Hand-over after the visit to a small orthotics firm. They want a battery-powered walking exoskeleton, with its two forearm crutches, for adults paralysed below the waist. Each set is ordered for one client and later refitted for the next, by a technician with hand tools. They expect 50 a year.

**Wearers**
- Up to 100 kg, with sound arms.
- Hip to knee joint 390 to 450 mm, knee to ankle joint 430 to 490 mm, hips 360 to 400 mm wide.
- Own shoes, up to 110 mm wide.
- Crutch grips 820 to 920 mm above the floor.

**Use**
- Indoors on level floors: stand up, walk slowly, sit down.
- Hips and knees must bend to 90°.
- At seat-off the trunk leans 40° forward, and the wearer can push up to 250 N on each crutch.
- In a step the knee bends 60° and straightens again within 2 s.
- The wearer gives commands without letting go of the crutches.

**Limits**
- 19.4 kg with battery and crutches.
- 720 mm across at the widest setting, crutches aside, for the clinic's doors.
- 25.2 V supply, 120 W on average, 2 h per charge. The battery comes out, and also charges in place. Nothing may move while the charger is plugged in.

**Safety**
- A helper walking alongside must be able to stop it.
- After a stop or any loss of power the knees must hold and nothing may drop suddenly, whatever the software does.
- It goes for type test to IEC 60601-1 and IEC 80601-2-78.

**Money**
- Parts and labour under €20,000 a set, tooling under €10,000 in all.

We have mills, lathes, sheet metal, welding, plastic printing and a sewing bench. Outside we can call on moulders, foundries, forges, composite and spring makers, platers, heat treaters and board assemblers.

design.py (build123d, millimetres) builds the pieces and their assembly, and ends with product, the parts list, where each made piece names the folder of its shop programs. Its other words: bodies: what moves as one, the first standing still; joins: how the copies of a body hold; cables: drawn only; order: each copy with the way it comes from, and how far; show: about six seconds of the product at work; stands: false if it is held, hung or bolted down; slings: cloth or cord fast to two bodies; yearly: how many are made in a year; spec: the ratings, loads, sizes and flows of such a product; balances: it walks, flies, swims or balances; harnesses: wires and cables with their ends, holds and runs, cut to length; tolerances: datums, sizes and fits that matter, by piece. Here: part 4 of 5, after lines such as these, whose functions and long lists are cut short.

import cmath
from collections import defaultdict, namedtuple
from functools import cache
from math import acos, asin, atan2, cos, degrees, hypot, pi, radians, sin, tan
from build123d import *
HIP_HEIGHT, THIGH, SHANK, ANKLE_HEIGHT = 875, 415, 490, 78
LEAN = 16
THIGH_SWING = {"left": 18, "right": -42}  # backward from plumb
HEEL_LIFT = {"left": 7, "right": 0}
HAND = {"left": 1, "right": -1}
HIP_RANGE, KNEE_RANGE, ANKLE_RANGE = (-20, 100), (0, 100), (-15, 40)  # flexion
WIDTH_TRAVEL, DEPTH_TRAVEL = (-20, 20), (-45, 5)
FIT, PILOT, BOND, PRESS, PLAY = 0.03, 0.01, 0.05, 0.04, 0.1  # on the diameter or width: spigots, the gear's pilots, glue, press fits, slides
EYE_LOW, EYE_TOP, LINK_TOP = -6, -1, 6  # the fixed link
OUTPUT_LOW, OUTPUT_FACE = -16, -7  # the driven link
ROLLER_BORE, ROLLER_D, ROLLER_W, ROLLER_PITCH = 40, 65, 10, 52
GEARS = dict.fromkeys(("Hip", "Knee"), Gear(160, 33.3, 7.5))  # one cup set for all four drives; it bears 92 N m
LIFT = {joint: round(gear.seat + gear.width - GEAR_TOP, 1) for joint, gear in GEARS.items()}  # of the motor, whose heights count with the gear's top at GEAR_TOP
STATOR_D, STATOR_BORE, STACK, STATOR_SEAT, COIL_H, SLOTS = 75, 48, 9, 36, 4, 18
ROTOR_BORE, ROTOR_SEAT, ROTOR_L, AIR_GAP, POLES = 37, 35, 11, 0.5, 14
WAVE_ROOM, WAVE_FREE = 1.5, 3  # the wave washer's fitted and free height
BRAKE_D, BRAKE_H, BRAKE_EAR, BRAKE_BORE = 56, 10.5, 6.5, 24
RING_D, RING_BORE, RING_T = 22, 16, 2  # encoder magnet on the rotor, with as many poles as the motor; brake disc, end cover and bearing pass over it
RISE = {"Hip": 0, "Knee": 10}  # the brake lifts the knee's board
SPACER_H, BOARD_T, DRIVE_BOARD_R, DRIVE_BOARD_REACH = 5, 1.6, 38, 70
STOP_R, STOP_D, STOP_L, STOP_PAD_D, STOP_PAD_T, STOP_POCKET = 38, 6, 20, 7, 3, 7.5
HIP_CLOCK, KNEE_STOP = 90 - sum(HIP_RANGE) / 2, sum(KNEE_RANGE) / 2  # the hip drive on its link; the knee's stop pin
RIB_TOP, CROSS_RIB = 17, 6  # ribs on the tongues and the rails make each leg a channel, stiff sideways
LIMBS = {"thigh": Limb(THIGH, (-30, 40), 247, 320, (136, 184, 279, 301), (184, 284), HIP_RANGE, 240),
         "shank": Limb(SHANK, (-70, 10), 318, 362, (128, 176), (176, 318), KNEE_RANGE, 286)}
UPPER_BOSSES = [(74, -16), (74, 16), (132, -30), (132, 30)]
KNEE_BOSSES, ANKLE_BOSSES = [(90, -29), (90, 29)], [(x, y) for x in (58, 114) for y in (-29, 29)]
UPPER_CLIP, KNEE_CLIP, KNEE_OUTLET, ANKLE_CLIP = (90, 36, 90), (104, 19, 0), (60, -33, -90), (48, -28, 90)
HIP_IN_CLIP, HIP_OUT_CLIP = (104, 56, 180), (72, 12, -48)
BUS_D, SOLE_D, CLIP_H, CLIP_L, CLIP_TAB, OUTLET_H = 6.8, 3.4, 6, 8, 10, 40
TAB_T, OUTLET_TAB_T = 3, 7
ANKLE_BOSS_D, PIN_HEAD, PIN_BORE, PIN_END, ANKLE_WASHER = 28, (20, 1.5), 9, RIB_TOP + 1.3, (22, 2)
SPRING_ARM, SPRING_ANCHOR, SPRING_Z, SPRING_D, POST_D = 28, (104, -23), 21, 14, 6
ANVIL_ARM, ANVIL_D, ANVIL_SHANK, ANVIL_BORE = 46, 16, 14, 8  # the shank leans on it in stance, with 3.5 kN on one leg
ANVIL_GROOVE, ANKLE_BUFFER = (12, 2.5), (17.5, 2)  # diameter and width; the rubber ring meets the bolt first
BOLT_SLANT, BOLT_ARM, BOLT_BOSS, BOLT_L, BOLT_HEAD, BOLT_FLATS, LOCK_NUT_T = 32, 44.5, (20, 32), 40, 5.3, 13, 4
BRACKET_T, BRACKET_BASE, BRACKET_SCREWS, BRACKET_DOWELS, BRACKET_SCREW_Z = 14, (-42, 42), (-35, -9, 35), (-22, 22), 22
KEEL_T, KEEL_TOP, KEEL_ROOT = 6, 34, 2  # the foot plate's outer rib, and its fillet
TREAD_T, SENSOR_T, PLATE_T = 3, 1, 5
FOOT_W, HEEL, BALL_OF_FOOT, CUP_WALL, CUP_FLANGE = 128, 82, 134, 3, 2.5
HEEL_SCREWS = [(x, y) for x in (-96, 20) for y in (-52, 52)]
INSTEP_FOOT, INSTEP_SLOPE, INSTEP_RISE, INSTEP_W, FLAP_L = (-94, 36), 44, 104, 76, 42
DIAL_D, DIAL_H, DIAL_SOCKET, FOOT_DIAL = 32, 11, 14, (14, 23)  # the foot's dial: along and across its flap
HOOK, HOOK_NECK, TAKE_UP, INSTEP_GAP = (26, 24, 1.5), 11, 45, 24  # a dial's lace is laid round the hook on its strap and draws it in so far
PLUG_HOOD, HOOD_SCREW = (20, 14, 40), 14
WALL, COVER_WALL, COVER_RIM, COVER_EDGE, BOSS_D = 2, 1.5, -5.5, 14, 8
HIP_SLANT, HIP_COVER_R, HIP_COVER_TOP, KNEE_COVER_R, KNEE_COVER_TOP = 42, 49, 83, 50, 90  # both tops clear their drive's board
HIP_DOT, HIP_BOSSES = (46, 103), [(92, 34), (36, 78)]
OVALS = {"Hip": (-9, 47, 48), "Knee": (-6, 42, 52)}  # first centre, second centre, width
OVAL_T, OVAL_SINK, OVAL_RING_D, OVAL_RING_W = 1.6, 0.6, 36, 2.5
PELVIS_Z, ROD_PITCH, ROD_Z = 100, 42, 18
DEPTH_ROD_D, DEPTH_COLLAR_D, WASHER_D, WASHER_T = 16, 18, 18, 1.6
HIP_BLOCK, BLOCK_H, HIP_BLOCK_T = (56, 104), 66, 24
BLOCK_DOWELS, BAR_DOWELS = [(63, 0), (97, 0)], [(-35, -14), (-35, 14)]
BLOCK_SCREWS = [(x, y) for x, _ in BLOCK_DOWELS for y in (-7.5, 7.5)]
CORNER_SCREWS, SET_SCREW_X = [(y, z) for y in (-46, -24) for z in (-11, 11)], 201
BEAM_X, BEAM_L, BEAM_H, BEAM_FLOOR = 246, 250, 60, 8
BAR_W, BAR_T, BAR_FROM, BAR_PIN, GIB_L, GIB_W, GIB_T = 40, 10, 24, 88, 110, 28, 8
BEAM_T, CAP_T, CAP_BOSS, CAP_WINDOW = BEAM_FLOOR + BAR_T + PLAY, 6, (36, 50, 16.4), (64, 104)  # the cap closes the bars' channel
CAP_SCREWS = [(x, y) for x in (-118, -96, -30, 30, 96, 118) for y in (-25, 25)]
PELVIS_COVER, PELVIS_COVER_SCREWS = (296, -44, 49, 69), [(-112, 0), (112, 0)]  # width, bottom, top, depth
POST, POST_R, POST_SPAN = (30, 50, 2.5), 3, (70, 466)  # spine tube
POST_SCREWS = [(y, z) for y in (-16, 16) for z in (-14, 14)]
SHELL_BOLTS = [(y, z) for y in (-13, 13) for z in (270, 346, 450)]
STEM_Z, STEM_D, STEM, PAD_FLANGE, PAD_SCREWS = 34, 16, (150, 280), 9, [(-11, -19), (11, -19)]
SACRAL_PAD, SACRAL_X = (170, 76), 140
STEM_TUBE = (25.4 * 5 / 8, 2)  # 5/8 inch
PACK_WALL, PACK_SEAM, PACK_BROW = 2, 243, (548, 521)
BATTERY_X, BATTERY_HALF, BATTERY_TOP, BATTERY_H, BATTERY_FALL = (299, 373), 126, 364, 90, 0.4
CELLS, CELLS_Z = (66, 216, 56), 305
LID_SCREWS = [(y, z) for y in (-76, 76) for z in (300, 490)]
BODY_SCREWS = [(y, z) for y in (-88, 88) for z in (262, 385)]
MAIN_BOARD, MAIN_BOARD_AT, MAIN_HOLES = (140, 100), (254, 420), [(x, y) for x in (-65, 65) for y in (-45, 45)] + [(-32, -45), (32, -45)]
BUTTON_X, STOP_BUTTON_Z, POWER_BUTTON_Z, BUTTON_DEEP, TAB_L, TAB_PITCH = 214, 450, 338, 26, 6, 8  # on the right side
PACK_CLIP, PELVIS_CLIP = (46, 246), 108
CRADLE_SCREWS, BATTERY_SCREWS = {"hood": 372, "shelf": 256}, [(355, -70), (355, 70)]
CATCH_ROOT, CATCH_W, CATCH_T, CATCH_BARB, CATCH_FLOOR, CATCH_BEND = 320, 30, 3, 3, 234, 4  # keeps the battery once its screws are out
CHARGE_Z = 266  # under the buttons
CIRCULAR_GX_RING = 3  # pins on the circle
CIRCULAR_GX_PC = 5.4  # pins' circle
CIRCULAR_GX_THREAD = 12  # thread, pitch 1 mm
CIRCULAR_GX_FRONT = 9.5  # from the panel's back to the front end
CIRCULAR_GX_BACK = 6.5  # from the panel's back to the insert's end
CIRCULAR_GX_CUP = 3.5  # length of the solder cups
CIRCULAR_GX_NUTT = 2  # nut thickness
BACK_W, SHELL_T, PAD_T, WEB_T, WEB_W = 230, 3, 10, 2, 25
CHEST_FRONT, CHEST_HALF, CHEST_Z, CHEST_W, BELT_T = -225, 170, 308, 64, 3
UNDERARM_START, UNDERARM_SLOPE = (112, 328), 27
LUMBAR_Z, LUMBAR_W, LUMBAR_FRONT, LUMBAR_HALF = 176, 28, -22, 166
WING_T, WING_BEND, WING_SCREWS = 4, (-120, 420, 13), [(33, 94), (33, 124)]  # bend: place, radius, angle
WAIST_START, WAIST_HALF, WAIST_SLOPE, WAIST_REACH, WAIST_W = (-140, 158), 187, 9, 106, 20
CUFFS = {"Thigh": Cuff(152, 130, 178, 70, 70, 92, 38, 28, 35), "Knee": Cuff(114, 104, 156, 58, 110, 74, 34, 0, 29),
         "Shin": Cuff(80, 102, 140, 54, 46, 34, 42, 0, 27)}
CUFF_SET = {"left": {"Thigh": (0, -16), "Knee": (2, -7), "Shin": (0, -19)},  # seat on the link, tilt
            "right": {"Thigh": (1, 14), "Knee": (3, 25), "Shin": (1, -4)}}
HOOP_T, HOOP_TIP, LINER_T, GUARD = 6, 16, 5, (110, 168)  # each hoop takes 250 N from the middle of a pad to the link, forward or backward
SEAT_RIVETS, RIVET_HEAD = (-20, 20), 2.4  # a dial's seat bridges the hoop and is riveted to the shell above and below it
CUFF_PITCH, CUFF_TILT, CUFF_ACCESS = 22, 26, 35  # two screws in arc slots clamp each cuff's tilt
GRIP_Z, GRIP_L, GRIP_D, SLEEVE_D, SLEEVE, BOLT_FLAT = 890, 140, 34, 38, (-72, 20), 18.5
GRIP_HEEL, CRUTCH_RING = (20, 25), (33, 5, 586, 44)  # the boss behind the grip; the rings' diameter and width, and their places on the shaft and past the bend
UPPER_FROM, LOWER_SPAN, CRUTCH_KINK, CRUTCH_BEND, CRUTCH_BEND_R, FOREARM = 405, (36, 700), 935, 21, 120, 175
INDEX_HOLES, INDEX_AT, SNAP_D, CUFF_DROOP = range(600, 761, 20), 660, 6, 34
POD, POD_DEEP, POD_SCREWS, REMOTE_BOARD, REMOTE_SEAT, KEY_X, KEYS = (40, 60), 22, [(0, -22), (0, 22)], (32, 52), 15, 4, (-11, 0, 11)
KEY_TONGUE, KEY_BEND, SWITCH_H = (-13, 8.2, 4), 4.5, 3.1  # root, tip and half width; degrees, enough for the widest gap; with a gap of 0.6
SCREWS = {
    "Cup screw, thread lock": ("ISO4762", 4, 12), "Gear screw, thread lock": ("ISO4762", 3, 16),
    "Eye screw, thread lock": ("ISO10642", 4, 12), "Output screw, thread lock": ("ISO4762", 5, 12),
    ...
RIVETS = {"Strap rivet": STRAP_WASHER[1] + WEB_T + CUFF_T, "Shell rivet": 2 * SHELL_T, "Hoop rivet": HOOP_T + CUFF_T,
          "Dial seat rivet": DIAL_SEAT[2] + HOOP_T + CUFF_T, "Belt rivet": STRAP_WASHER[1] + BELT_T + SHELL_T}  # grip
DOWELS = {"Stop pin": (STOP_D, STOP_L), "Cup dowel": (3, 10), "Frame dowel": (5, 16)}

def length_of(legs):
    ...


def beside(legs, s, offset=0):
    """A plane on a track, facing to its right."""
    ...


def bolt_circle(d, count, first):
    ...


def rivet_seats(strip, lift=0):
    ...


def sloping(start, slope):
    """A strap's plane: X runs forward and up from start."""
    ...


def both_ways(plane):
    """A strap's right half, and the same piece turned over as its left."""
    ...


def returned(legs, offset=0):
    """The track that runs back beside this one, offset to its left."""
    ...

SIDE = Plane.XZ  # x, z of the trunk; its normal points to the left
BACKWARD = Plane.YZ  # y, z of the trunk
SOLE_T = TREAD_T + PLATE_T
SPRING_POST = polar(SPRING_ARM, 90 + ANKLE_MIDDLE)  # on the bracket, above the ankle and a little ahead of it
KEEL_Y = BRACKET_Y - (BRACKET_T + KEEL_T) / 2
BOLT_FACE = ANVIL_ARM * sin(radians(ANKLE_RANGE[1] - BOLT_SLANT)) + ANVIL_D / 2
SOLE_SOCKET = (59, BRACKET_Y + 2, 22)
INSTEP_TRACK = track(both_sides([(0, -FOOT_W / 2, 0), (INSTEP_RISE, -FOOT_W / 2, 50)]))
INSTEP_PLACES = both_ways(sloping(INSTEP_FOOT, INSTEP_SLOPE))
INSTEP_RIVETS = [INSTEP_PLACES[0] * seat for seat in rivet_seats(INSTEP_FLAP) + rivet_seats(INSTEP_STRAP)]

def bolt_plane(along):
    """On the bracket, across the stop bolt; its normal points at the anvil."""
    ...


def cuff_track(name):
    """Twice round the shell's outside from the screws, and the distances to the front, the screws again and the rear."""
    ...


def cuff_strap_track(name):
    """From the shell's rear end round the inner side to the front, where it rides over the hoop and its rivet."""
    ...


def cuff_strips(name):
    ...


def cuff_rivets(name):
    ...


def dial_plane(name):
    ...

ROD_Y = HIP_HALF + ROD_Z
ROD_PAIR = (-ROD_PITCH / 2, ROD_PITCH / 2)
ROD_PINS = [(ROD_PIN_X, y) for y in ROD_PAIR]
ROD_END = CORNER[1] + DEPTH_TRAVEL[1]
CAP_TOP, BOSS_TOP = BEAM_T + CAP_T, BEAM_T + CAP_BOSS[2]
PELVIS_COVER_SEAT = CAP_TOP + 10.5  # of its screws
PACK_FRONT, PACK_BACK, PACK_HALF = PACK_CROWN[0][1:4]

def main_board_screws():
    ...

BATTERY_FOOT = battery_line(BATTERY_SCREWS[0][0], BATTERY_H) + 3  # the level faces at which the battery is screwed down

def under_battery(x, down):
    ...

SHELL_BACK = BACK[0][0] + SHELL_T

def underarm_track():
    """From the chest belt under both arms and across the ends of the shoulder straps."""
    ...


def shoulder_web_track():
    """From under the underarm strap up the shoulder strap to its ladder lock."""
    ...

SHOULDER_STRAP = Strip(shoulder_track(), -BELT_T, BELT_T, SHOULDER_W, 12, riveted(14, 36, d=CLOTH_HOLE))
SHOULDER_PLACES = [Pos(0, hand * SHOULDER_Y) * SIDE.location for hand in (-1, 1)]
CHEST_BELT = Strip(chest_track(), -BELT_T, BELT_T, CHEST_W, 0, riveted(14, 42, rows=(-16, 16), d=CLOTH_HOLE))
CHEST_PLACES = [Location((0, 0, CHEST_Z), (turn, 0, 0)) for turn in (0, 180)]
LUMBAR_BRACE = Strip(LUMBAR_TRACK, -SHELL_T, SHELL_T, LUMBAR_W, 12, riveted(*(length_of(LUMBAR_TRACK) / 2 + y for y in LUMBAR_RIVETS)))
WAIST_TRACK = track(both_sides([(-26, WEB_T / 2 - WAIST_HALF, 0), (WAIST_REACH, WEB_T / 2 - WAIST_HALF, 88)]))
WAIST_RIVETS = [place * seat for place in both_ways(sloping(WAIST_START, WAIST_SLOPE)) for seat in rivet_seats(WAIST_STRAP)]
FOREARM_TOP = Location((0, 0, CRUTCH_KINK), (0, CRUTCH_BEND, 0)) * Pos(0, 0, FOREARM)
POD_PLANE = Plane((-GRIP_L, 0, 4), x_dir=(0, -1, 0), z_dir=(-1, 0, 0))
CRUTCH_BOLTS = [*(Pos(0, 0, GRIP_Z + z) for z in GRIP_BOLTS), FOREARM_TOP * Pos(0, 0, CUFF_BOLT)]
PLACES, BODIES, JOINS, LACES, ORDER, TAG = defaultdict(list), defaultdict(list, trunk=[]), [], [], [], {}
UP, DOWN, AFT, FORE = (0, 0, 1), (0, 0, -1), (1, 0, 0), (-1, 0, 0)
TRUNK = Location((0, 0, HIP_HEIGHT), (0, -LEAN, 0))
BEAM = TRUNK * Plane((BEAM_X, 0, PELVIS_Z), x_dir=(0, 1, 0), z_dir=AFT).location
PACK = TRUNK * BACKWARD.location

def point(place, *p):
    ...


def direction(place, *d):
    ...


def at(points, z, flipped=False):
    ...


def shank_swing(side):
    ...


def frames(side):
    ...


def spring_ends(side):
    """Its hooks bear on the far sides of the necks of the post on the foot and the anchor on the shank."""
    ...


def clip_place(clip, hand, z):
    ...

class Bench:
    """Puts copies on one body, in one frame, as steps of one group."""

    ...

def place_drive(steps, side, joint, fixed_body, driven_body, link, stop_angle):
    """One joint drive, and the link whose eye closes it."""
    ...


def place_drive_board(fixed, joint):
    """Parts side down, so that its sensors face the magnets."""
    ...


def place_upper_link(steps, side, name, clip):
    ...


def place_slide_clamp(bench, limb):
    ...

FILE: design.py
def place_cuff(steps, side, name, limb):
    hand, c, (hole, tilt), (legs, front, _, _), aside = HAND[side], CUFFS[name], CUFF_SET[side][name], cuff_track(name), []
    along, rivets, dial = LIMBS[limb].cuffs[hole], cuff_rivets(name), dial_plane(name).location
    seat = Location((along, 0, OUTPUT_LOW), (0, 0, hand * tilt)) * Plane((0, 0, 0), (0, hand, 0), (-hand, 0, 0)).location
    bench = Bench(aside, f"{side} {limb}", frames(side)[limb] * seat)
    shell = bench.put(f"{name} cuff shell")
    bench.put(f"{name} cuff hoop", way=(0, -1, 0))
    bench.rivet("Hoop rivet", rivets["Hoop rivet"])
    saddle = bench.put("Thigh dial seat" if name == "Thigh" else "Dial seat", dial, direction(dial, *UP))
    bench.rivet("Dial seat rivet", rivets["Dial seat rivet"])
    strap = bench.put(f"{name} cuff strap", way="wound")
    bench.rivet_webbing("Strap rivet", rivet_seats(cuff_strips(name)["strap"]))
    bench.put("Lacing dial", dial, direction(dial, *UP), join=("glue", saddle))
    web, back = cuff_strap_track(name), Rot(0, 0, 180)
    middle, hook = beside(legs, front + c.dial - TAKE_UP, -HOOP_T - RIVET_HEAD - WEB_T), beside(web, length_of(web) - HOOK[0] / 2, -WEB_T)
    bench.lace(strap, dial * back, middle.location * back, hook.location * back)
    if name == "Shin":
        guard = bench.put("Shin guard", way=UP, travel=200, join=("glue", shell))
        bench.put("Shin pad", way=UP, travel=200, join=("glue", guard))
    liner = bench.put(f"{name} cuff liner", join=("glue", shell))
    bench.put(f"{name} fitting pad", [Location()] + [Location((c.rear - c.front, 0, 0), (0, 180, 0))] * (name != "Shin"), join=("glue", liner))
    link = Bench(steps, bench.body, frames(side)[limb])
    link.put_group(f"{side} {name.lower()} cuff", aside, DOWN, 40)
    link.put("Cuff screw, thread lock", at([(along + k * CUFF_PITCH / 2, 0) for k in (-1, 1)], OUTPUT_LOW - HOOP_T, True), DOWN, 30)


def place_foot(side):
    hand, f, steps, body = HAND[side], frames(side), [], f"{side} foot"
    foot = Bench(steps, body, f["foot"])
    plate = foot.put(f"{side.title()} foot plate", Pos(0, 0, TREAD_T), tag="plate")
    upright, head, nut = Bench([], body, f["bracket"]), bolt_plane(BOLT_FACE + BOLT_HEAD).location, bolt_plane(BOLT_BOSS[1] + LOCK_NUT_T).location
    bracket = upright.put("Ankle bracket")
    Bench(upright.steps, body, f["ankle"]).put("Ankle pin", way=DOWN, join=("press", bracket))
    upright.put("Ankle stop bolt", head, direction(head, *UP), 50)
    upright.put("Ankle lock nut", nut, direction(nut, *DOWN), 35)
    foot.put_group(f"{side} ankle bracket", upright.steps)

    def keel(row, depth):
        return [Location((x, hand * (KEEL_Y - KEEL_T / 2 + depth), BRACKET_SCREW_Z), (hand * 90, 0, 0)) for x in row]

    foot.put("Keel screw, thread lock", keel(BRACKET_SCREWS, 0), (0, -hand, 0), 30)
    foot.put("Frame dowel", keel(BRACKET_DOWELS, DOWELS["Frame dowel"][1]), (0, -hand, 0), 30, join=("press", plate, bracket))
    foot.put(f"{side.title()} sole sensor", Pos(0, 0, TREAD_T), DOWN, join=("glue", plate), tag="sensor")
    foot.put("Tread", at([(0, 0)], TREAD_T * (hand < 0), hand < 0)[0], DOWN, join=("glue", plate))
    cup = foot.put("Heel cup", Pos(0, 0, SOLE_T))
    foot.put("Heel screw, thread lock", at(HEEL_SCREWS, SOLE_T + CUP_FLANGE))
    flap = foot.put("Instep flap", INSTEP_PLACES[hand > 0])
    strap = foot.put("Instep strap", INSTEP_PLACES[hand > 0])
    foot.put("Instep patch", INSTEP_PLACES[hand > 0], (0, hand, 0), 20, join=("sew", strap))
    dial, middle, hook = (INSTEP_PLACES[hand > 0] * beside(INSTEP_TRACK, s, -BELT_T - out).location * Pos(0, -hand * across)
                          for s, across, out in ((*FOOT_DIAL, 0), (FLAP_L + 10, FOOT_DIAL[1] / 2, 1), (FLAP_L + INSTEP_GAP + HOOK[0] / 2, 0, 0)))
    foot.rivet_webbing("Belt rivet", [seat for seat in INSTEP_RIVETS if (seat.position - dial.position).length > DIAL_D / 2])
    foot.put("Lacing dial", dial, (0, -hand, 0), join=("sew", flap))
    foot.lace(strap, dial, middle, hook)
    return steps


def place_lower_shank(side):
    hand, steps = HAND[side], []
    shank, foot = Bench(steps, f"{side} lower shank", frames(side)["ankle"]), Bench(steps, f"{side} foot", frames(side)["ankle"])
    link = shank.put("Lower shank link", tag="link")
    shank.put("Ankle bush", Pos(0, 0, RIB_TOP), join=("press", link))
    shank.put("Ankle bush", at([(0, 0)], EYE_LOW, True), DOWN, join=("press", link))
    shank.put("Ankle anvil", Pos(ANVIL_ARM, 0), DOWN, join=("press", link))
    shank.put("Ankle buffer", Pos(ANVIL_ARM, 0, OUTPUT_FACE - (BRACKET_T + ANKLE_BUFFER[1]) / 2), DOWN, 20)
    shank.put("Spring anchor", Pos(SPRING_ANCHOR[0], hand * SPRING_ANCHOR[1]), join=("press", link))
    shank.clip("Sole cable clip", clip_place(ANKLE_CLIP, hand, LINK_TOP), "clip")
    shank.put_group(f"{side} foot", place_foot(side), DOWN)
    foot.put("Ankle washer", Pos(0, 0, PIN_END))
    foot.put("Ankle screw, thread lock", Pos(0, 0, PIN_END + ANKLE_WASHER[1]))
    post = (frames(side)["ankle"].inverse() * frames(side)["bracket"] * Pos(*SPRING_POST)).position
    foot.put("Ankle spring post", Pos(post.X, post.Y), join=("press", TAG[foot.body, "Ankle bracket"]))
    low, high = spring_ends(side)
    shank.put(f"{side.title()} ankle spring", shank.place.inverse() * Plane(low, z_dir=high - low).location, tag="spring")
    return steps


def place_knee_and_shank(side):
    hand, steps = HAND[side], []
    knee = place_drive(steps, side, "Knee", f"{side} lower thigh", f"{side} shank", ("Lower thigh link",), hand * KNEE_STOP)
    knee.clip("Bus cable clip", clip_place(KNEE_CLIP, hand, LINK_TOP), "clip")
    knee.clip("Knee cable post", clip_place(KNEE_OUTLET, hand, LINK_TOP), "outlet", "Gear screw, thread lock", OUTLET_TAB_T)
    place_drive_board(knee, "Knee")
    shank = place_upper_link(steps, side, "shank", "Sole cable clip")
    shank.put_group(f"{side} lower shank", place_lower_shank(side), AFT, 250)
    place_slide_clamp(shank, LIMBS["shank"])
    return steps


def place_leg(side):
    hand, steps, rods = HAND[side], [], []
    drive = place_drive(steps, side, "Hip", f"{side} hip", f"{side} thigh", (f"{side.title()} hip link", Rot(0, 0, -hand * HIP_CLOCK)), 0)
    hip = Bench(rods, f"{side} hip", frames(side)["hip"])
    block = hip.put("Hip block", Pos(0, hand * PELVIS_Z))
    hip.put("Depth rod", [Location((0, hand * (PELVIS_Z + z), ROD_Z), (0, 90, 0)) for z in ROD_PAIR], AFT, join=("press", block))
    for rod, (x, y) in zip(TAG[hip.body, "Depth rod"], ROD_PINS):
        hip.put("Rod pin", Location((x, hand * (PELVIS_Z + y), LINK_TOP + HIP_BLOCK_T), (0, 0, 90)), join=("press", block, rod))
    hip.steps = steps
    hip.put_group(f"{side} depth rods", rods)
    dowels = at([(x, hand * PELVIS_Z + y) for x, y in BLOCK_DOWELS], LINK_TOP - DOWELS["Frame dowel"][1] / 2)
    hip.put("Frame dowel", dowels, join=("press", block, TAG[hip.body, "link"]))
    hip.put("Block screw", at([(x, hand * PELVIS_Z + y) for x, y in BLOCK_SCREWS], LINK_TOP + HIP_BLOCK_T))
    hip.clip("Bus cable clip", clip_place(HIP_IN_CLIP, hand, LINK_TOP), "inlet")
    hip.clip("Bus cable clip", clip_place(HIP_OUT_CLIP, hand, LINK_TOP), "outlet")
    place_drive_board(drive, "Hip")
    thigh = place_upper_link(steps, side, "thigh", "Bus cable clip")
    thigh.put_group(f"{side} knee and shank", place_knee_and_shank(side), AFT, 250)
    place_slide_clamp(thigh, LIMBS["thigh"])
    return steps


def place_pelvis():
    beam = Bench(ORDER, "trunk", BEAM)
    channel = beam.put("Pelvic beam")
    beam.put("Width stop pin", at([(-BAR_PIN, 0), (BAR_PIN, 0)], 1), join=("press", channel))
    for side, hand in HAND.items():
        steps, turn = [], Rot(180 * (hand > 0), 0, 0)
        corner = Bench(steps, f"{side} corner", TRUNK * Pos(0, -hand * ROD_Y, PELVIS_Z) * turn)
        block = corner.put("Corner block")
        bar = corner.put("Width bar", Pos(BEAM_X + BEAM_FLOOR + BAR_T / 2, -ROD_Y) * BACKWARD.location, AFT)
        corner.put("Frame dowel", [BACKWARD.location * p for p in at(BAR_DOWELS, BEAM_X + BEAM_FLOOR - DOWELS["Frame dowel"][1] / 2)], AFT, join=("press", block, bar))
        corner.put("Bar screw", [BACKWARD.location * p for p in at(CORNER_SCREWS, BEAM_X + BEAM_FLOOR + BAR_T)], AFT)
        beam.put_group(f"{side} corner", steps)
    beam.put("Clamp gib", Pos(0, 0, BEAM_FLOOR + BAR_T))
    beam.put("Beam cap", Pos(0, 0, BEAM_T))
    beam.put("Frame screw", at(CAP_SCREWS, CAP_TOP))
    beam.put("Pad bracket")
    beam.put("Frame screw", at(PAD_SCREWS, BOSS_TOP + PAD_FLANGE))
    Bench(ORDER, "trunk", TRUNK).put("Spine post", way=FORE)
    beam.put("Short frame screw", at(POST_SCREWS, -POST[2], True), DOWN)
    pack = Bench(ORDER, "trunk", PACK)
    stem = pack.put("Pad stem", Pos(0, STEM_Z), DOWN)
    beam.put("Rod set screw", Location((0, STEM_Z - PELVIS_Z - STEM_TUBE[0] / 2 - SCREWS["Rod set screw"][2], 16), (90, 0, 0)), (0, -1, 0))
    pack.put("Stem plug", Pos(0, STEM_Z, STEM[1]), join=("press", stem))
    plate = pack.put("Sacral plate", Pos(0, STEM_Z), DOWN, join=("glue", stem))
    pack.put("Sacral pad", Pos(0, STEM_Z, SACRAL_X - PAD_T), DOWN, join=("glue", plate))
    for side, hand in HAND.items():
        hip, corner = Bench(ORDER, f"{side} hip", PACK), Bench(ORDER, f"{side} corner", frames(side)["hip"])
        rods = [(-hand * ROD_Y, PELVIS_Z + z) for z in ROD_PAIR]
        hip.put_group(f"{side} leg", place_leg(side), DOWN)
        hip.put("Rod stop washer", at(rods, ROD_END))
        hip.put("Short frame screw", at(rods, ROD_END + WASHER_T))
        corner.put("Rod set screw", at([(SET_SCREW_X, hand * (PELVIS_Z + z)) for z in ROD_PAIR], ROD_Z - (DEPTH_ROD_D - PLAY) / 2 - SCREWS["Rod set screw"][2], True), DOWN, 30)
        corner.put("Corner cover", Pos(0, hand * PELVIS_Z, ROD_Z), join=("glue", TAG[corner.body, "Corner block"]))
    beam.put("Pelvis cover")
    beam.put("Frame screw", at(PELVIS_COVER_SCREWS, PELVIS_COVER_SEAT))
    beam.put("Width clamp knob")
    for side, hand in HAND.items():
        beam.clip("Bus cable clip", Plane((-hand * PELVIS_CLIP, PELVIS_COVER[2], 12), FORE, (0, 1, 0)).location, f"{side} pelvis clip", "Short cover screw")


def place_backpack():
    steps = []
    trunk, pack = Bench(steps, "trunk", TRUNK), Bench(steps, "trunk", PACK)
    shell = trunk.put("Back shell")
    pack.put("Shell insert", at(SHELL_BOLTS, BEAM_X - POST[0]), join=("press", shell))
    place_harness(trunk, shell)
    trunk.steps = pack.steps = ORDER
    trunk.put("Backpack body", way=FORE, travel=200)
    trunk.put_group("back shell", steps, FORE, 200)
    pack.put("Spine bolt", at(SHELL_BOLTS, BEAM_X - POST[0] + POST[2]))
    pack.put("Short cover screw", at(BODY_SCREWS, PACK_FRONT + PACK_WALL))
    for piece, z in (("Stop button", STOP_BUTTON_Z), ("Power button", POWER_BUTTON_Z)):
        panel = Location((BUTTON_X, PACK_HALF, z), (-90, 0, 0))
        trunk.put(piece, panel, (0, 1, 0), 40)
        if piece == "Stop button":
            Bench(ORDER, "stop button", TRUNK).put("Stop button head", panel, along_with=True)
        trunk.put("Button nut", panel * Pos(0, 0, -PACK_WALL), (0, -1, 0), 30)
    panel = Location((BUTTON_X, PACK_HALF - PACK_WALL, CHARGE_Z), (-90, 0, 0))
    inlet = trunk.put("Charge socket", panel, (0, -1, 0), 30)
    insert = trunk.put("Charge socket insert", panel, along_with=True, join=("crimp", inlet))
    trunk.put("Charge socket pins", panel, along_with=True, join=("press", insert))
    trunk.put("Charge socket nut", panel, (0, 1, 0), 30)
    for side, hand in HAND.items():
        seat = Location((-hand * PACK_CLIP[0], PACK_CLIP[1], PACK_SEAM - 2 * CLIP_H), (0, 0, hand * 90))
        pack.clip("Bus cable clip", seat, f"{side} pack clip", "Short cover screw")
    pack.put("Main board", Pos(0, MAIN_BOARD_AT[1], MAIN_BOARD_AT[0]))
    pack.put("Short cover screw", at(main_board_screws(), MAIN_BOARD_AT[0] + BOARD_T), tag="board screws")


def place_lid_and_battery():
    lid, battery = [], []
    trunk, pack = Bench(lid, "trunk", TRUNK), Bench(lid, "trunk", PACK)
    trunk.put("Backpack lid")
    for name, z in CRADLE_SCREWS.items():
        trunk.put(f"Battery {name}", way=AFT, travel=200)
        pack.put("Short cover screw", at([(-45, z), (45, z)], PACK_BACK - PACK_WALL, True), DOWN)
    trunk.steps = battery
    flat = trunk.put("Battery lid")
    trunk.put("Battery pack", Pos(PACK_BACK + WALL, 0, CELLS_Z), AFT, join=("glue", flat))
    case = trunk.put("Battery case", way=(1, 0, -BATTERY_FALL), join=("glue", flat))
    trunk.put("Battery insert", at(BATTERY_SCREWS, BATTERY_FOOT, True), DOWN, join=("press", case))
    trunk.steps = ORDER
    trunk.put_group("backpack lid", lid, AFT, 200)
    Bench(ORDER, "trunk", PACK).put("Cover screw", at(LID_SCREWS, PACK_SEAM + 4))
    trunk.put_group("battery", battery, (1, 0, -BATTERY_FALL))
    trunk.put("Battery screw", at(BATTERY_SCREWS, BATTERY_FOOT - 10, True), DOWN, 50)


def place_leg_covers(side):
    hand, f = HAND[side], frames(side)
    for body, where, name, bosses, seat in (("hip", "hip", "hip", HIP_BOSSES, LINK_TOP), ("lower thigh", "knee drive", "knee", KNEE_BOSSES, LINK_TOP),
                                            ("thigh", "thigh", "thigh", UPPER_BOSSES, OUTPUT_FACE), ("lower shank", "ankle", "ankle", ANKLE_BOSSES, LINK_TOP),
                                            ("shank", "shank", "shank", UPPER_BOSSES, OUTPUT_FACE)):
        bench = Bench(ORDER, f"{side} {body}", f[where])
        cover = bench.put(f"{side.title()} {name} cover")
        bench.put("Cover screw", at([(x, hand * y) for x, y in bosses], seat - 5, True), DOWN, 30)
        if name == "hip":
            bench.put("Frame screw", Pos(HIP_DOT[0], hand * HIP_DOT[1], LINK_TOP + 5))
            bench.put(f"{side.title()} waist wing", way=DOWN, travel=30)
            bench.put("Wing screw, thread lock", at([(x, hand * y) for x, y in WING_SCREWS], EYE_LOW - WING_T, True), DOWN, 30)
        if name in ("hip", "knee"):
            top, slant = (HIP_COVER_TOP, hand * HIP_SLANT) if name == "hip" else (KNEE_COVER_TOP, 0)
            recess = Location((0, 0, top - OVAL_SINK), (0, 0, slant))
            cap = bench.put(f"{name.title()} cap", recess, join=("glue", cover))
            bench.put("Cap ring", recess * Pos(OVALS[name.title()][0], 0, OVAL_T - 0.6), join=("glue", cap))
    for name, limb in (("Thigh", "thigh"), ("Knee", "thigh"), ("Shin", "shank")):
        place_cuff(ORDER, side, name, limb)
    foot = Bench(ORDER, f"{side} foot", f["foot"] * Pos(SOLE_SOCKET[0], hand * SOLE_SOCKET[1], SOLE_T))
    foot.put("Sole plug hood", travel=25)
    foot.put("Heel screw, thread lock", Pos(HOOD_SCREW, 0, CUP_FLANGE), travel=45)


def buckled(bench, piece, clasp, legs, plane):
    """Two halves of a strap, each round a ladder bar of the buckle between them."""
    halves, middle = bench.put(piece, both_ways(plane), "wound"), plane * beside(legs, length_of(legs) / 2, -WEB_T / 2).location
    bench.put(clasp, middle, direction(middle, *UP), 30, join=("clamp", *halves))
    return halves


def place_ladder_lock(bench, seat, sewn_to, strap):
    JOINS.append([bench.put("Ladder lock", seat, direction(seat, *UP), 30, join=("sew", sewn_to)), strap, "clamp"])


def place_harness(trunk, shell):
    trunk.put("Lumbar brace", Pos(0, 0, LUMBAR_Z), DOWN)
    trunk.rivet("Shell rivet", [Pos(0, 0, LUMBAR_Z) * seat for seat in rivet_seats(LUMBAR_BRACE)])
    belts = trunk.put("Chest belt", CHEST_PLACES, "wound")
    trunk.rivet_webbing("Belt rivet", [place * seat for place in CHEST_PLACES for seat in rivet_seats(CHEST_BELT)])
    trunk.put("Chest buckle", Plane((CHEST_FRONT - BELT_T, 0, CHEST_Z), (0, 1, 0), FORE).location, FORE, join=("clamp", *belts))
    straps = trunk.put("Shoulder strap", SHOULDER_PLACES, "wound")
    trunk.rivet_webbing("Belt rivet", [place * seat for place in SHOULDER_PLACES for seat in rivet_seats(SHOULDER_STRAP)])
    webs, plane, down = trunk.put("Shoulder web", SHOULDER_PLACES, "wound"), sloping(UNDERARM_START, UNDERARM_SLOPE), returned(shoulder_web_track())
    halves = buckled(trunk, "Underarm strap", "Strap buckle", underarm_track(), plane)
    JOINS.extend([half, web, "sew"] for half, web in zip(halves, webs[::-1]))
    for place, strap, web in zip(SHOULDER_PLACES, straps, webs):
        place_ladder_lock(trunk, place * beside(down, 0, WEB_T / 2).location, strap, web)
    for place, belt, half in zip(both_ways(plane), belts, halves):
        place_ladder_lock(trunk, place * beside(underarm_track(), 0, WEB_T / 2).location, belt, half)
    for place, strap in zip(SHOULDER_PLACES, straps):
        trunk.put("Shoulder pad", place, DOWN, 40, join=("glue", strap))
    trunk.put("Back pad", SIDE.location, FORE, 40, join=("glue", shell))

def place_waist_strap():
    buckled(Bench(ORDER, "left hip", TRUNK), "Waist strap", "Waist buckle", WAIST_TRACK, sloping(WAIST_START, WAIST_SLOPE))
    for side, hand in HAND.items():
        seats = [seat * Location((0, 0, -WEB_T), (180, 0, 0)) for seat in WAIST_RIVETS if hand * seat.position.Y < 0]
        Bench(ORDER, f"{side} hip", TRUNK).rivet_webbing("Belt rivet", seats)


def place_crutch(side):
    bench = Bench(ORDER, "trunk", frames(side)["crutch"])
    grip, pod = Pos(0, 0, GRIP_Z), Pos(0, 0, GRIP_Z) * POD_PLANE.location
    tube = bench.put("Crutch upper tube")
    bench.put("Crutch grip", grip, DOWN, 550)
    bench.put("Crutch ring", Pos(0, 0, CRUTCH_RING[2]), DOWN, 200, join=("glue", tube))
    bench.put("Crutch ring", FOREARM_TOP * Pos(0, 0, CRUTCH_RING[3] - FOREARM), direction(FOREARM_TOP, *UP), 150, join=("glue", tube))
    bench.put("Forearm cuff", FOREARM_TOP, direction(FOREARM_TOP, *UP))
    bench.put("Crutch bolt", [p * Rot(HAND[side] * 90, 0, 0) * Pos(0, 0, BOLT_FLAT) for p in CRUTCH_BOLTS], (0, -HAND[side], 0), 55)
    bench.put("Crutch nut", [p * Rot(-HAND[side] * 90, 0, 0) * Pos(0, 0, BOLT_FLAT) for p in CRUTCH_BOLTS], (0, HAND[side], 0), 15)
    if side == "left":
        bench.put("Remote board", pod * Pos(0, 0, REMOTE_SEAT), FORE)
    bench.put("Remote key cap" if side == "left" else "Grip cap", pod, FORE)
    bench.put("Cover screw", [pod * p for p in at(POD_SCREWS, REMOTE_SEAT + 5)], FORE)
    bench.put("Crutch collar", Pos(0, 0, UPPER_FROM), DOWN, join=("glue", tube))
    lower = bench.put("Crutch lower tube", way=DOWN, travel=350)
    bench.put("Snap button", Pos(0, 0, INDEX_AT), DOWN, 700)
    bench.put("Crutch tip", way=DOWN, join=("press", lower))


def place_all():
    place_pelvis()
    place_backpack()
    place_lid_and_battery()
    for side in HAND:
        place_leg_covers(side)
    place_waist_strap()
    for side in HAND:
        place_crutch(side)


def copies(piece, shape):
    return [Compound.cast(shape.wrapped.Moved(place.wrapped)) for place in PLACES[piece]]


# ================================================================ Joints and drives

def mechanism():
    m = defaultdict(list)
    for side, hand in HAND.items():
        f, (corner, hip, thigh, lower_thigh, shank, lower_shank, foot) = frames(side), (f"{side} {b}" for b in ("corner", "hip", "thigh", "lower thigh", "shank", "lower shank", "foot"))

        def joint(name, kind, on, moves, centre, axis, span, drawn=0, stops=(), **more):
            span = [round(v - drawn, 2) for v in span]
            m["joints"].append({"name": f"{side} {name}", "type": kind, "on": on, "moves": moves, "at": centre, "axis": axis, **({"range": span} if span else {}), **more})
            m["stops"] += [{"joint": f"{side} {name}", "at": end, "between": list(pair)} for end, pair in zip(span, stops)]

        bar, pin, block = TAG[corner, "Width bar"], TAG["trunk", "Width stop pin"][hand < 0], TAG[corner, "Corner block"]
        joint("pelvic width", "slide", "trunk", corner, point(BEAM, -hand * BAR_PIN, 0, BEAM_FLOOR + BAR_T / 2), [0, -hand, 0], WIDTH_TRAVEL,
              stops=[(bar, pin)] * 2, holds_by=[TAG["trunk", "Clamp gib"], bar])
        rod = TAG[hip, "Depth rod"][0]
        joint("pelvic depth", "slide", corner, hip, point(f["hip"], SET_SCREW_X, hand * PELVIS_Z, ROD_Z), direction(TRUNK, *FORE), DEPTH_TRAVEL,
              stops=[(rod, block), (TAG[hip, "Rod stop washer"][0], block)], holds_by=[TAG[corner, "Rod set screw"][0], rod])  # both rods have one
        drawn = {"Hip": LEAN - THIGH_SWING[side], "Knee": shank_swing(side) - THIGH_SWING[side]}
        for drive, fixed, upper, lower, limb, axis, span in (("Hip", hip, thigh, lower_thigh, "thigh", [0, 1, 0], HIP_RANGE),
                                                              ("Knee", lower_thigh, shank, lower_shank, "shank", [0, -1, 0], KNEE_RANGE)):
            name, centre = drive.lower(), point(f[f"{drive.lower()} drive"], 0, 0, ROLLER_W / 2)
            rotor = f"{side} {name} rotor"
            joint(name, "hinge", fixed, upper, centre, axis, span, drawn[drive])  # the controller's range; the stop pin meets its buffers, then metal, just past it
            joint(f"{name} rotor", "hinge", fixed, rotor, centre, axis, ())
            m["couples"].append({"follows": rotor, "drive": f"{side} {name}", "ratio": -GEARS[drive].ratio, "unit": True,
                                 "between": [TAG[rotor, f"{drive} wave generator"], TAG[upper, f"{drive} flexspline"]]})
            m["drives"].append({"joint": f"{side} {name}", "by": [TAG[fixed, "Motor stator"], TAG[rotor, "Motor rotor"]], **RATINGS[drive]})
            first, second = TAG[upper, "Clamp screw"]
            joint(f"{limb} length", "slide", upper, lower, point(f[limb], LIMBS[limb].clamp, 0, 0), direction(f[limb], *AFT), LIMBS[limb].travel,
                  stops=[(second, TAG[lower, "link"]), (first, TAG[lower, "link"])], holds_by=[TAG[upper, "Clamp plate"], TAG[lower, "link"]])
        joint("ankle", "hinge", lower_shank, foot, point(f["ankle"], 0, 0, 0), [0, 1, 0], ANKLE_RANGE, shank_swing(side) - HEEL_LIFT[side],
              stops=[(TAG[foot, "Ankle spring post"], TAG[lower_shank, "link"]), (TAG[foot, "Ankle stop bolt"], TAG[lower_shank, "Ankle anvil"])])
        m["bends"].append([TAG[lower_shank, "Ankle buffer"], TAG[foot, "Ankle stop bolt"]])
        low, high = spring_ends(side)
        m["springs"].append({"copy": TAG[lower_shank, "spring"], "from": [foot, list(low)], "to": [lower_shank, list(high)]})
        m["carries"].append({"on": [TAG[foot, "plate"]], "newtons": 500})  # half of a 100 kg wearer; on one leg the floor under the plate takes it all
    keys, (root, tip, half) = TAG["trunk", "Remote key cap"], KEY_TONGUE
    for k, y in enumerate(KEYS):
        m["limbs"].append({"name": f"key {k + 1}", "of": keys, "box": [[root, y - half - 0.4, REMOTE_SEAT], [tip + 0.4, y + half + 0.4, POD_DEEP + 2 * WALL]],
                           "at": point(place_of(keys), root, y, POD_DEEP + WALL / 2), "axis": direction(place_of(keys), 0, 1, 0), "range": [0, KEY_BEND]})
    root, height, _ = under_battery(CATCH_ROOT + 2, 0.5 + CATCH_T / 2)
    m["limbs"].append({"name": "battery catch", "of": TAG["trunk", "Battery shelf"], "at": point(TRUNK, root, 0, height), "axis": [0, 1, 0], "range": [0, CATCH_BEND],
                       "box": [[root, -CATCH_W / 2 - 0.5, CATCH_FLOOR], [BATTERY_X[1] + 12, CATCH_W / 2 + 0.5, height + CATCH_T]]})
    m["joints"].append({"name": "stop button", "type": "slide", "on": "trunk", "moves": "stop button", "at": point(TRUNK, BUTTON_X, PACK_HALF, STOP_BUTTON_Z),
                        "axis": [0, -1, 0], "range": [0, 4], "holds_by": [TAG["trunk", "Stop button"], TAG["stop button", "Stop button head"]]})
    return m


# The motor gives 0.4 N m all day and 0.78 N m at 15 A peak, to 2800 rpm.
RATINGS = {joint: {"rated": 40, "peak": 84, "speed": 105, "brake": joint == "Knee"} for joint in GEARS}


def leg_pose(side, x, lift, toe=0):
    z = HIP_HEIGHT - ANKLE_HEIGHT - lift
    knee = acos((x * x + z * z - THIGH ** 2 - SHANK ** 2) / (2 * THIGH * SHANK))
    swing = degrees(atan2(x, z) - atan2(SHANK * sin(knee), THIGH + SHANK * cos(knee)))
    ankle = min(swing + degrees(knee) + toe, ANKLE_RANGE[1] - 1)
    return {f"{side} hip": round(THIGH_SWING[side] - swing, 1), f"{side} knee": round(degrees(knee) + THIGH_SWING[side] - shank_swing(side), 1),
            f"{side} ankle": round(ankle + HEEL_LIFT[side] - shank_swing(side), 1)}


def walk():
    swing, stance = [(260, 110), (20, 110), (-170, 70), (-245, 1)], [(-80, 12), (90, 14), (260, 22), (428, 17, -HEEL_LIFT["left"])]
    return [{"move": {**leg_pose(free, *a), **leg_pose(standing, *b)}, "seconds": 0.75}
            for free, standing in (("left", "right"), ("right", "left")) for a, b in zip(swing, stance)]


# ================================================================ Wiring
# Battery, 25.2 V: XT60 and a 25 A fuse on the main board. A charger of 29.4 V and 3 A feeds it through the GX12 socket, a diode and a 5 A fuse.
# The charger's plug ties the third pin to ground, which holds the controller's switch off: no VB, so no drive, while it is plugged in.
# VM, 25.2 V: 30 A relay, closed once VM is precharged; a 15 A fuse a leg, pelvis loom, hip board, thigh loom, knee board, on doubled wires and pins.
# A leg takes up to 4 A in walking and 8 A in standing up; its drives are limited to 11 A, one motor's full torque at full speed.
# What the motors feed back and the battery doesn't take goes into a chopper's resistors from 32 V on.
# VL, 25.2 V, 0.3 A: its own 2 A fuse and the power button; it feeds each board's converter and gate drivers.
# VB, 25.2 V, 0.7 A: from VL through the stop button and the controller's switch, to the relay's coil, the brakes and each bridge's enable.
# Without VB the relay opens, the knee brakes close and three MOSFETs on each drive board short its motor, so that the hips sink slowly; no program has a part in this.
# Their gates need no supply: a capacitor that VM or the turning motor itself charges feeds them, so this holds with the pack tripped, a fuse blown or the power off.
# Each motor and its thermistor: the bridge on its own drive board, J3. The joint's angle sensor and the rotor's three Hall sensors lie on that board.
# Each knee brake: a low-side switch on the knee board, J4, from VB.
# Each sole's four cells: knee board J5, sole loom. Each leg has its own CAN bus; the crutch's keys come by radio.

MOTOR_WIRES = [("PHASE_W", "AWG18 blue silicone", 5.4), ("PHASE_V", "AWG18 yellow silicone", 5.4), ("PHASE_U", "AWG18 red silicone", 5.4),
               ("NTC", "AWG26 white silicone", 0.01), ("GND", "AWG26 black silicone", 0.01)]
MOTOR_LEADS = [(2.6, 1.3), (0, 1.3), (-2.6, 1.3), (1, 3.3), (-1, 3.3)]  # across and above the stack, where they leave the coil
# free lengths from hold to hold
LENGTHS = {"motor": (80,), "brake": (75,), "pelvis": (150, 145, 265, 120), "thigh": (62, 245, 283, 90), "left sole": (55, 225, 377, 155, 20),
           "right sole": (135, 225, 385, 155, 20), "Battery pack": (150,), "Stop button": (125,), "Power button": (150,), "Charge socket": (125, 138)}
GRIPS = {"Knee cable post": (OUTLET_H, AFT), "Sole plug hood": (PLUG_HOOD[2] - CLIP_L / 2, UP)}  # height and direction of the loom, where these aren't a clip's


def place_of(copy):
    piece, number = copy.rsplit("-", 1)
    return PLACES[piece][int(number) - 1]


def socket(body, ref):
    return {"board": TAG[body, "Main board" if body == "trunk" else "Drive board"], "ref": ref}


def terminal(copy, by, mouth, out, row, **more):
    place = place_of(copy)
    return {"on": copy, "by": by, "at": point(place, *mouth), "out": direction(place, *out), "row": direction(place, *row), **more}


def loom(name, after, start, end, wires, ways, lengths, clips=(), cover=None):
    """From start through the clips to end; ways are the points along each stretch, wires are net, pin, pin, kind, amps."""
    via, holds = ["a"], {}
    for length, way, clip in zip(lengths, ways, [*clips, None]):
        via += [length, *way, f"c{len(holds) + 1}" if clip else "b"]
        if isinstance(clip, dict):
            holds[via[-1]] = clip
        elif clip:
            height, along = GRIPS.get(clip.rsplit("-", 1)[0], (CLIP_H, AFT))
            holds[via[-1]] = {"by": clip, "at": point(place_of(clip), 0, 0, height), "along": direction(place_of(clip), *along)}
    return {"name": name, "after": after, "ends": {"a": start, "b": end}, "holds": holds, "runs": [{"via": via, "cover": cover} if cover else via],
            "wires": [[net, f"a.{a}", f"b.{b}", kind, amps] for net, a, b, kind, amps in wires]}


def bus_wires(motor_rail="VM", high="CAN_H", low="CAN_L"):
    pins = [*[(motor_rail, 18, "red", 4)] * 2, ("VL", 26, "orange", 0.1), (high, 26, "yellow", 0.05),
            *[("GND", 18, "black", 4.2)] * 2, ("VB", 26, "violet", 0.3), (low, 26, "green", 0.05)]
    return [(net, k + 1, k + 1, f"AWG{size} {colour} silicone", amps) for k, (net, size, colour, amps) in enumerate(pins)]


def leg_looms(side):
    hand, f, title, bus = HAND[side], frames(side), side.title(), side.upper()
    hip, thigh, knee, shank, ankle, foot = (f"{side} {body}" for body in ("hip", "thigh", "lower thigh", "shank", "lower shank", "foot"))
    rear, front = ("J1", "J2")[::hand]

    def way(frame, *points):
        return [point(TRUNK, x, -hand * y, z) if frame == "trunk" else point(f[frame], x, hand * y, z) for x, y, z in points]

    for joint, body in (("hip", hip), ("knee", knee)):
        coils, rim, lift, rise = TAG[body, "Motor windings"][0], STATOR_D / 2 - 2.5, LIFT[joint.title()], RISE[joint.title()]
        leads = terminal(coils, "lead", (rim, 0, COIL_H / 2), AFT, (0, 1, 0), pins={str(k + 1): point(place_of(coils), rim, *p) for k, p in enumerate(MOTOR_LEADS)})
        yield loom(f"{title} {joint} motor leads", TAG[body, "Drive board"], leads, socket(body, "J3"),
                   [(net, k + 1, k + 1, kind, amps) for k, (net, kind, amps) in enumerate(MOTOR_WIRES)],
                   [way(f"{joint} drive", (49, 0, 40 + lift), (48, 0, 20 + lift + rise), (55, 0, 12 + lift + rise))], LENGTHS["motor"])
    coil = terminal(TAG[knee, "Brake body"], "lead", (BRAKE_D / 2, 0, 6), AFT, (0, 1, 0), pitch=1.5)
    yield loom(f"{title} brake leads", TAG[knee, "Drive board"], coil, socket(knee, "J4"),
               [("VB", 1, 1, "AWG26 red silicone", 0.3), ("BRAKE", 2, 2, "AWG26 black silicone", 0.3)],
               [[point(f["knee drive"], *p) for p in ((38, 10, 76), (40, 32, 72), (51, 37, 62))]], LENGTHS["brake"], cover="twisted")
    yield loom(f"{title} pelvis loom", TAG["trunk", "Main board"], socket("trunk", "J2" if hand > 0 else "J3"), socket(hip, front),
               bus_wires(f"VM_{bus}>VM", f"{bus}_H>CAN_H", f"{bus}_L>CAN_L"),
               [way("trunk", (286, 46, 355), (245, 46, 285)), way("trunk", (239, 46, 212), (272, 52, 196), (268, 72, 160)),
                way("trunk", (250, 150, 152), (195, 160, 100), (165, 205, 50)), way("hip", (42, 59, 14))], LENGTHS["pelvis"],
               [TAG["trunk", f"{side} pack clip"], TAG["trunk", f"{side} pelvis clip"], TAG[hip, "inlet"]], "braid")
    yield loom(f"{title} thigh loom", TAG[thigh, "Clamp plate"], socket(hip, rear), socket(knee, front), bus_wires(),
               [[], way("hip", (92, -30, 12)) + way("thigh", (80, 85, 4)), way("thigh", (115, -18, 20), (175, 18, 30), (240, -24, 28)),
                way("knee drive", (70, 20, 22))], LENGTHS["thigh"], [TAG[hip, "outlet"], TAG[thigh, "clip"], TAG[knee, "clip"]], "braid")
    x, y, top = SOLE_SOCKET
    film = terminal(TAG[foot, "sensor"], "JST GH 5", (x, hand * y, top - TREAD_T), UP, AFT)
    yield loom(f"{title} sole loom", TAG[shank, "Clamp plate"], socket(knee, "J5"), film,
               [(net, k + 1, k + 1, f"AWG28 {colour} silicone", 0.01) for k, (net, colour) in
                enumerate(zip(("SOLE1", "SOLE2", "SOLE3", "SOLE4", "GND"), ("white", "grey", "blue", "violet", "black")))],
               [[point(f["knee drive"], *p) for p in ([(58, -27, 62), (60, -15, 52)] if hand > 0 else [(52, -30, 40), (56, 0, 14), (59, 17, 38)])],
                way("knee drive", (45, -85, 44)) + way("shank", (20, 110, 25), (85, 80, 3)),
                way("shank", (115, -10, 8), (190, 22, 16), (280, -22, 18)) + way("ankle", (140, -14, 20), (92, 14, 14), (58, 8, 10)),
                way("ankle", (36, -64, 8)), []], LENGTHS[f"{side} sole"],
               [TAG[knee, "outlet"], TAG[shank, "clip"], TAG[ankle, "clip"], TAG[foot, "Sole plug hood"]], "braid")


def wiring():
    board, looms = TAG["trunk", "Main board"], [item for side in HAND for item in leg_looms(side)]
    pack = terminal(TAG["trunk", "Battery pack"], "XT60", (0, 0, 0), FORE, (0, 1, 0))
    looms.append(loom("Battery lead", board, socket("trunk", "J1"), pack, [("GND", 1, 1, "AWG12 black silicone", 17), ("BATTERY", 2, 2, "AWG12 red silicone", 17)],
                      [[point(TRUNK, *p) for p in ((288, 20, 350), (262, 25, 325))]], LENGTHS["Battery pack"]))
    for button, ref, nets, rear, front in (("Stop button", "J4", ("VL", "RUN"), 432, 440), ("Power button", "J5", ("SWITCH", "ON"), 405, 375)):
        tabs = terminal(TAG["trunk", button], "solder", (0, 0, -BUTTON_DEEP - TAB_L), DOWN, AFT, pitch=TAB_PITCH)
        looms.append(loom(f"{button} lead", board, socket("trunk", ref), tabs, [(net, k + 1, k + 1, "AWG24 orange silicone", 0.2) for k, net in enumerate(nets)],
                          [[point(TRUNK, 270, 84, rear), point(TRUNK, 232, 72, front)]], LENGTHS[button], cover="twisted"))
    pins, back = TAG["trunk", "Charge socket pins"], -CIRCULAR_GX_BACK - CIRCULAR_GX_CUP
    ring = bolt_circle(CIRCULAR_GX_PC, CIRCULAR_GX_RING, 90 + 180 / CIRCULAR_GX_RING)
    cups = terminal(pins, "solder", (0, 0, back), DOWN, AFT, pins={str(k + 1): point(place_of(pins), *p, back) for k, p in enumerate(ring)})
    tape = {"by": "tape", "on": TAG["trunk", "Spine post"], "at": point(TRUNK, BEAM_X + 2.5, 0, 290), "along": direction(TRUNK, 0, 0.8, -0.6)}
    looms.append(loom("Charge lead", board, socket("trunk", "J6"), cups,
                      [("CHARGER", 1, 1, "AWG20 red silicone", 3), ("GND", 2, 2, "AWG20 black silicone", 3), ("INHIBIT", 3, 3, "AWG22 white silicone", 0.01)],
                      [[point(TRUNK, 280, -21, 358), point(TRUNK, 254, -21, 320)], [point(TRUNK, 248, 36, 274), point(TRUNK, 218, 50, 274)]],
                      LENGTHS["Charge socket"], [tape], "twisted"))
    return looms


# ================================================================ Pieces

WHITE, BLACK, GREY, CLOTH = "#e6e6e4 paint", "#232327 plastic", "#46464e paint", "#1c1c1f fabric"
ALLOY, ANODISED = "aluminium 7075-T6", "#2e2e34 anodised"
MADE = [
    (ALLOY, ANODISED, ["Left hip link", "Right hip link", "Upper thigh link", "Lower thigh link", "Upper shank link", "Lower shank link", "Clamp plate",
                       "Ankle bracket", "Left foot plate", "Right foot plate", "Hip block", "Depth rod", "Corner block", "Pelvic beam", "Beam cap",
                       "Clamp gib", "Pad bracket", "Width bar", "Output hub", "Hip sensing rod", "Knee sensing rod"]),
    (ALLOY, "aluminium", ["Drive housing", "Knee drive housing", "Motor housing", "Partition"]),
    ("aluminium 6061-T6", "aluminium", ["End cover"]),
    ("aluminium 6061-T6", ANODISED, ["Spine post", "Pad stem", "Crutch upper tube", "Crutch lower tube"]),
    (ALLOY, ANODISED, ["Thigh cuff hoop", "Knee cuff hoop", "Shin cuff hoop"]),
    ("alloy steel 42CrMo4", "steel", ["Hip rotor shaft", "Knee rotor shaft", "Ankle anvil"]),
    ("spring steel", "steel", ["Bearing retainer"]),
    ("stainless steel 304", "stainless steel", ["Rotor spacer", "Cap ring"]),
    ("stainless steel 420", "stainless steel", ["Ankle pin"]),
    ("PA12", WHITE, ["Left hip cover", "Right hip cover", "Left thigh cover", "Right thigh cover", "Left knee cover", "Right knee cover",
                     "Left shank cover", "Right shank cover", "Left ankle cover", "Right ankle cover", "Corner cover", "Pelvis cover",
                     "Backpack lid", "Battery hood", "Battery shelf"]),
    ("PA12", GREY, ["Hip cap", "Knee cap", "Left waist wing", "Right waist wing", "Backpack body", "Forearm cuff"]),
    ("PA12", BLACK, ["Bus cable clip", "Sole cable clip", "Knee cable post", "Heel cup", "Thigh cuff shell", "Knee cuff shell", "Shin cuff shell",
                     "Shin guard", "Sacral plate", "Battery case", "Battery lid", "Back shell", "Lumbar brace", "Crutch grip", "Crutch collar", "Crutch ring",
                     "Grip cap", "Remote key cap", "Thigh dial seat", "Dial seat", "Lace hook", "Sole plug hood"]),
    ("fabric", CLOTH, ["Thigh cuff strap", "Knee cuff strap", "Shin cuff strap", "Instep strap", "Instep flap", "Instep patch",
                       "Chest belt", "Shoulder strap", "Shoulder web", "Underarm strap", "Waist strap"]),
    ("foam", "#1c1c1f foam", ["Thigh cuff liner", "Knee cuff liner", "Shin cuff liner", "Shin pad", "Back pad", "Shoulder pad", "Sacral pad",
                              "Thigh fitting pad", "Knee fitting pad", "Shin fitting pad"]),
    ("rubber NBR", "black rubber", ["Tread", "Stop buffer", "Ankle buffer"]),
    ("FR4", "green", ["Drive board", "Main board", "Remote board"]),
]
MOTOR = "frameless torque motor 75 x 9, bore 37, 14 poles, 24 V, 0.4 N m, 0.78 N m peak, with thermistor"
ROLLER = "crossed roller bearing 40 x 65 x 10, split outer ring, 10.6 kN"
BALL = "sealed thin section ball bearing 6705-2RS 25 x 32 x 4"
BRAKE = "thin spring-applied brake 0.6 N m, 24 V, bore 24, 56 x 10.5"
STOP_BUTTON = "one-piece emergency stop switch M16, latching mushroom, 1 NC, 30 V 3 A"
CHARGE_SOCKET = "GX aviation connector, 12 mm panel socket, 3 pins, 125 V, 5 A"
REDUCERS = dict.fromkeys(GEARS, ("strain wave reducer, cup component set 20, 160 to 1, 40 N m, 92 N m peak, wave generator bored 23", (130, 56, 52)))
SOLE = "force sensing sole film, four cells, with socket"


def bought(name, material, finish, grams, **more):
    return {"bought": name, "material": material, "finish": finish, "grams": grams, **more}


def thread(male, d, pitch, low, high):
    return [{"male": male, "d": d, "pitch": pitch, "from": [0, 0, high], "to": [0, 0, low]}]


def pieces():
    stud = BEAM_FLOOR + BAR_T + GIB_T
    return {
        **{name: {"folder": name.lower().replace(" ", "_"), "material": material, "finish": finish} for material, finish, names in MADE for name in names},
        **{f"{side.title()} ankle spring": {"folder": f"{side}_ankle_spring", "material": "stainless steel 304", "finish": "stainless steel"} for side in HAND},
        **{name: {"bought": f"{kind} {'' if kind == 'TAPPING' else 'M'}{d}x{length}"} for name, (kind, d, length) in SCREWS.items()},
        **{f"{joint} {part}": bought(name, "alloy steel", "bright steel", grams) for joint, (name, masses) in REDUCERS.items()
           for part, grams in zip(("circular spline", "flexspline", "wave generator"), masses)},
        "Motor stator": bought(MOTOR, "laminated silicon steel", "steel", 105),
        "Motor windings": bought(MOTOR, "copper", "copper", 36),
        "Motor rotor": bought(MOTOR, "steel ring with neodymium magnets", "nickel", 53),
        "Roller bearing outer ring": bought(ROLLER, "bearing steel", "ground steel", 92.7),
        "Roller bearing inner ring": bought(ROLLER, "bearing steel", "ground steel", 67.3),
        "Rotor bearing outer ring": bought(BALL, "bearing steel", "ground steel", 4.2),
        "Rotor bearing inner ring": bought(BALL, "bearing steel", "ground steel", 2.9),
        "Brake body": bought(BRAKE, "mild steel S235", "zinc steel", 115),
        "Brake disc": bought(BRAKE, "steel hub with friction lining", "black", 14),
        "Wave washer": bought(f"bearing preload wave washer for a 32 bore, {WAVE_FREE} high, 25 N at {WAVE_ROOM}", "spring steel", "steel", 0.5, flexible=True),
        "Spiral retaining ring": bought("spiral retaining ring for a 32 bore, light duty, 0.64 thick, groove 32.9 x 0.8", "spring steel", "oiled spring steel", 0.97, flexible=True),
        "Outer ring shim": bought("shim ring 52 x 65 x 0.2, steel, DIN 988, thickness chosen at assembly", "steel", "steel", 1.88),
        "Inner ring shim": bought("shim ring 40 x 50 x 0.2, steel, DIN 988, thickness chosen at assembly", "steel", "steel", 1.11),
        "Rod seal": bought("rotary shaft seal 9 x 19 x 4, nbr, lip without spring", "rubber NBR", "black rubber", 1.8),
        "Clinch nut": {"bought": "CLINCH M3"},
        "Output seal": bought("rotary shaft seal 50 x 58 x 4, nbr", "rubber NBR", "black rubber", 4),
        "Rotor encoder ring": bought(f"encoder ring magnet {RING_D} x {RING_BORE} x {RING_T}, {POLES} poles on its face", "bonded neodymium", "black", 2.2),
        "Output encoder magnet": bought("encoder magnet 6 x 3, diametric", "neodymium", "nickel", 0.6),
        "Hip board spacer": bought("aluminium spacer 3.2 x 6 x 5", "aluminium", "aluminium", 0.3),
        "Knee board spacer": bought("aluminium spacer 3.2 x 6 x 15", "aluminium", "aluminium", 0.8),
        "Stop pin": bought(f"hardened dowel pin {STOP_D} m6 x {STOP_L}, steel, ISO 8734", "hardened steel, 60 HRC", "ground steel", 4.44),
        "Cup dowel": bought("slotted spring pin ISO 8752 3 x 10, heavy duty, 6.32 kN", "spring steel", "oiled spring steel", 0.326, flexible=True),
        "Rod pin": bought("slotted spring pin ISO 8752 5 x 24, heavy duty, 17.54 kN", "spring steel", "oiled spring steel", 2.193),
        "Frame dowel": bought("grooved pin ISO 8740 5 x 16", "steel", "steel", 2.47),
        "Width stop pin": bought("grooved pin ISO 8740 6 x 20", "steel", "steel", 4.4),
        "Shell insert": {"bought": "INSERT M5x10"},
        "Battery insert": {"bought": "INSERT M4x8"},
        **{name: {"bought": f"RIVET 4x{grip}", "finish": "blackened steel"} for name, grip in RIVETS.items()},
        "Crutch nut": {"bought": "ISO7040 M5"},
        "Ankle stop bolt": {"bought": f"ISO4017 M8x{BOLT_L}"},  # class 10.9
        "Ankle lock nut": {"bought": "ISO4035 M8"},
        "Stem plug": bought("rubber end bung for 5/8 inch tube", "rubber NBR", "black rubber", 1.5),
        "Rod stop washer": bought("end washer 6.6 x 18 x 1.6", "steel", "blackened steel", 2.8),
        "Ankle washer": bought("end washer 6.6 x 22 x 2, ground", "steel", "ground steel", 5.4),
        "Strap washer": bought("large or penny washer ISO7093 M4, 12 x 1, zinc steel", "mild steel", "blackened steel", 0.77),
        "Ankle bush": bought("flanged composite bush 16 x 18 x 12, flange 24", "mild steel strip with sintered bronze and PTFE lining", "tin-plated steel", 6.29),
        "Ankle spring post": bought("grooved pin with neck DIN 1469 10 x 45", "steel", "steel", 26.8),
        "Spring anchor": bought("grooved pin with neck DIN 1469 6 x 30", "steel", "steel", 6.3),
        "Left sole sensor": bought(f"{SOLE}, left", "PET", "black plastic", 12),
        "Right sole sensor": bought(f"{SOLE}, right", "PET", "black plastic", 12),
        "Lacing dial": bought("ratchet lacing dial 32 with lace", "PC", "#9a2238 plastic", 9),
        "Chest buckle": bought("harness belt buckle 64 mm, ladder lock at both ends", "acetal (POM)", "black plastic", 36),
        "Strap buckle": bought("harness strap buckle 25 mm, ladder lock at both ends", "acetal (POM)", "black plastic", 10),
        "Waist buckle": bought("harness strap buckle 20 mm, ladder lock at both ends", "acetal (POM)", "black plastic", 9),
        "Ladder lock": bought("sew-on ladder lock buckle for 25 mm webbing", "acetal (POM)", "black plastic", 5),
        "Width clamp knob": bought("fluted clamping knob 64 with long hub and stud M10 x 25", "PA6", "black plastic", 95, threads=thread(True, 10, 1.5, stud, stud + 25)),
        "Battery pack": bought("lithium-ion battery pack 7S4P 25.2 V 13.5 Ah with protection board, thermistor and XT60 socket", "lithium cells", "blue plastic", 1520),
        "Stop button": bought(STOP_BUTTON, "PA6", "black plastic", 10, threads=thread(True, 16, 1, -10, 0)),
        "Stop button head": bought(STOP_BUTTON, "PA6", "red plastic", 6),
        "Power button": bought("latching on-off push switch M16, 36 V 3 A", "stainless steel 304", "stainless steel", 16, threads=thread(True, 16, 1, -15, 0)),
        "Button nut": bought("panel nut M16 x 1", "brass", "nickel", 2.4, threads=thread(False, 16, 1, -4, 0)),
        "Charge socket": bought(CHARGE_SOCKET, "zinc alloy, nickel plated", "nickel", 5.2, threads=thread(True, CIRCULAR_GX_THREAD, 1, 0, CIRCULAR_GX_FRONT)),
        "Charge socket insert": bought(CHARGE_SOCKET, "phenolic", "black plastic", 0.6),
        "Charge socket pins": bought(CHARGE_SOCKET, "brass, silver plated", "brass", 0.2),
        "Charge socket nut": bought(CHARGE_SOCKET, "brass, nickel plated", "nickel", 1, threads=thread(False, CIRCULAR_GX_THREAD, 1, PACK_WALL, PACK_WALL + CIRCULAR_GX_NUTT)),
        "Snap button": bought("tube snap button 6 mm, double, for 25 mm tube", "spring steel", "zinc steel", 5, flexible=True),
        "Crutch tip": bought("flexing crutch tip for 25 mm tube", "rubber NR", "black rubber", 85),
    }


def loads():
    """What the wearer's leg and chest press with when the drives give their peak torque, and the floor when he rolls onto the ankle's stop."""
    def on_pad(body, name, way):
        hoop, (legs, front, _, rear) = TAG[body, f"{name} cuff hoop"], cuff_track(name)
        middle = place_of(hoop) * beside(legs, rear if way == AFT else front).location
        return {"on": hoop, "newtons": 250, "way": direction(place_of(hoop), *way), "at": point(middle, 0, 0, 0)}

    shell, plate = TAG["trunk", "Back shell"], TAG["left foot", "plate"]
    return [on_pad("left thigh", "Thigh", AFT), on_pad("left thigh", "Knee", FORE), on_pad("left shank", "Shin", FORE),
            {"on": shell, "newtons": 275, "way": direction(TRUNK, *FORE), "at": point(TRUNK, SHELL_BACK, -BACK_W / 2 + 13, CHEST_Z)},
            {"on": plate, "newtons": 500, "way": direction(place_of(plate), *UP), "at": point(place_of(plate), 2 - BALL_OF_FOOT, 0, 0)}]
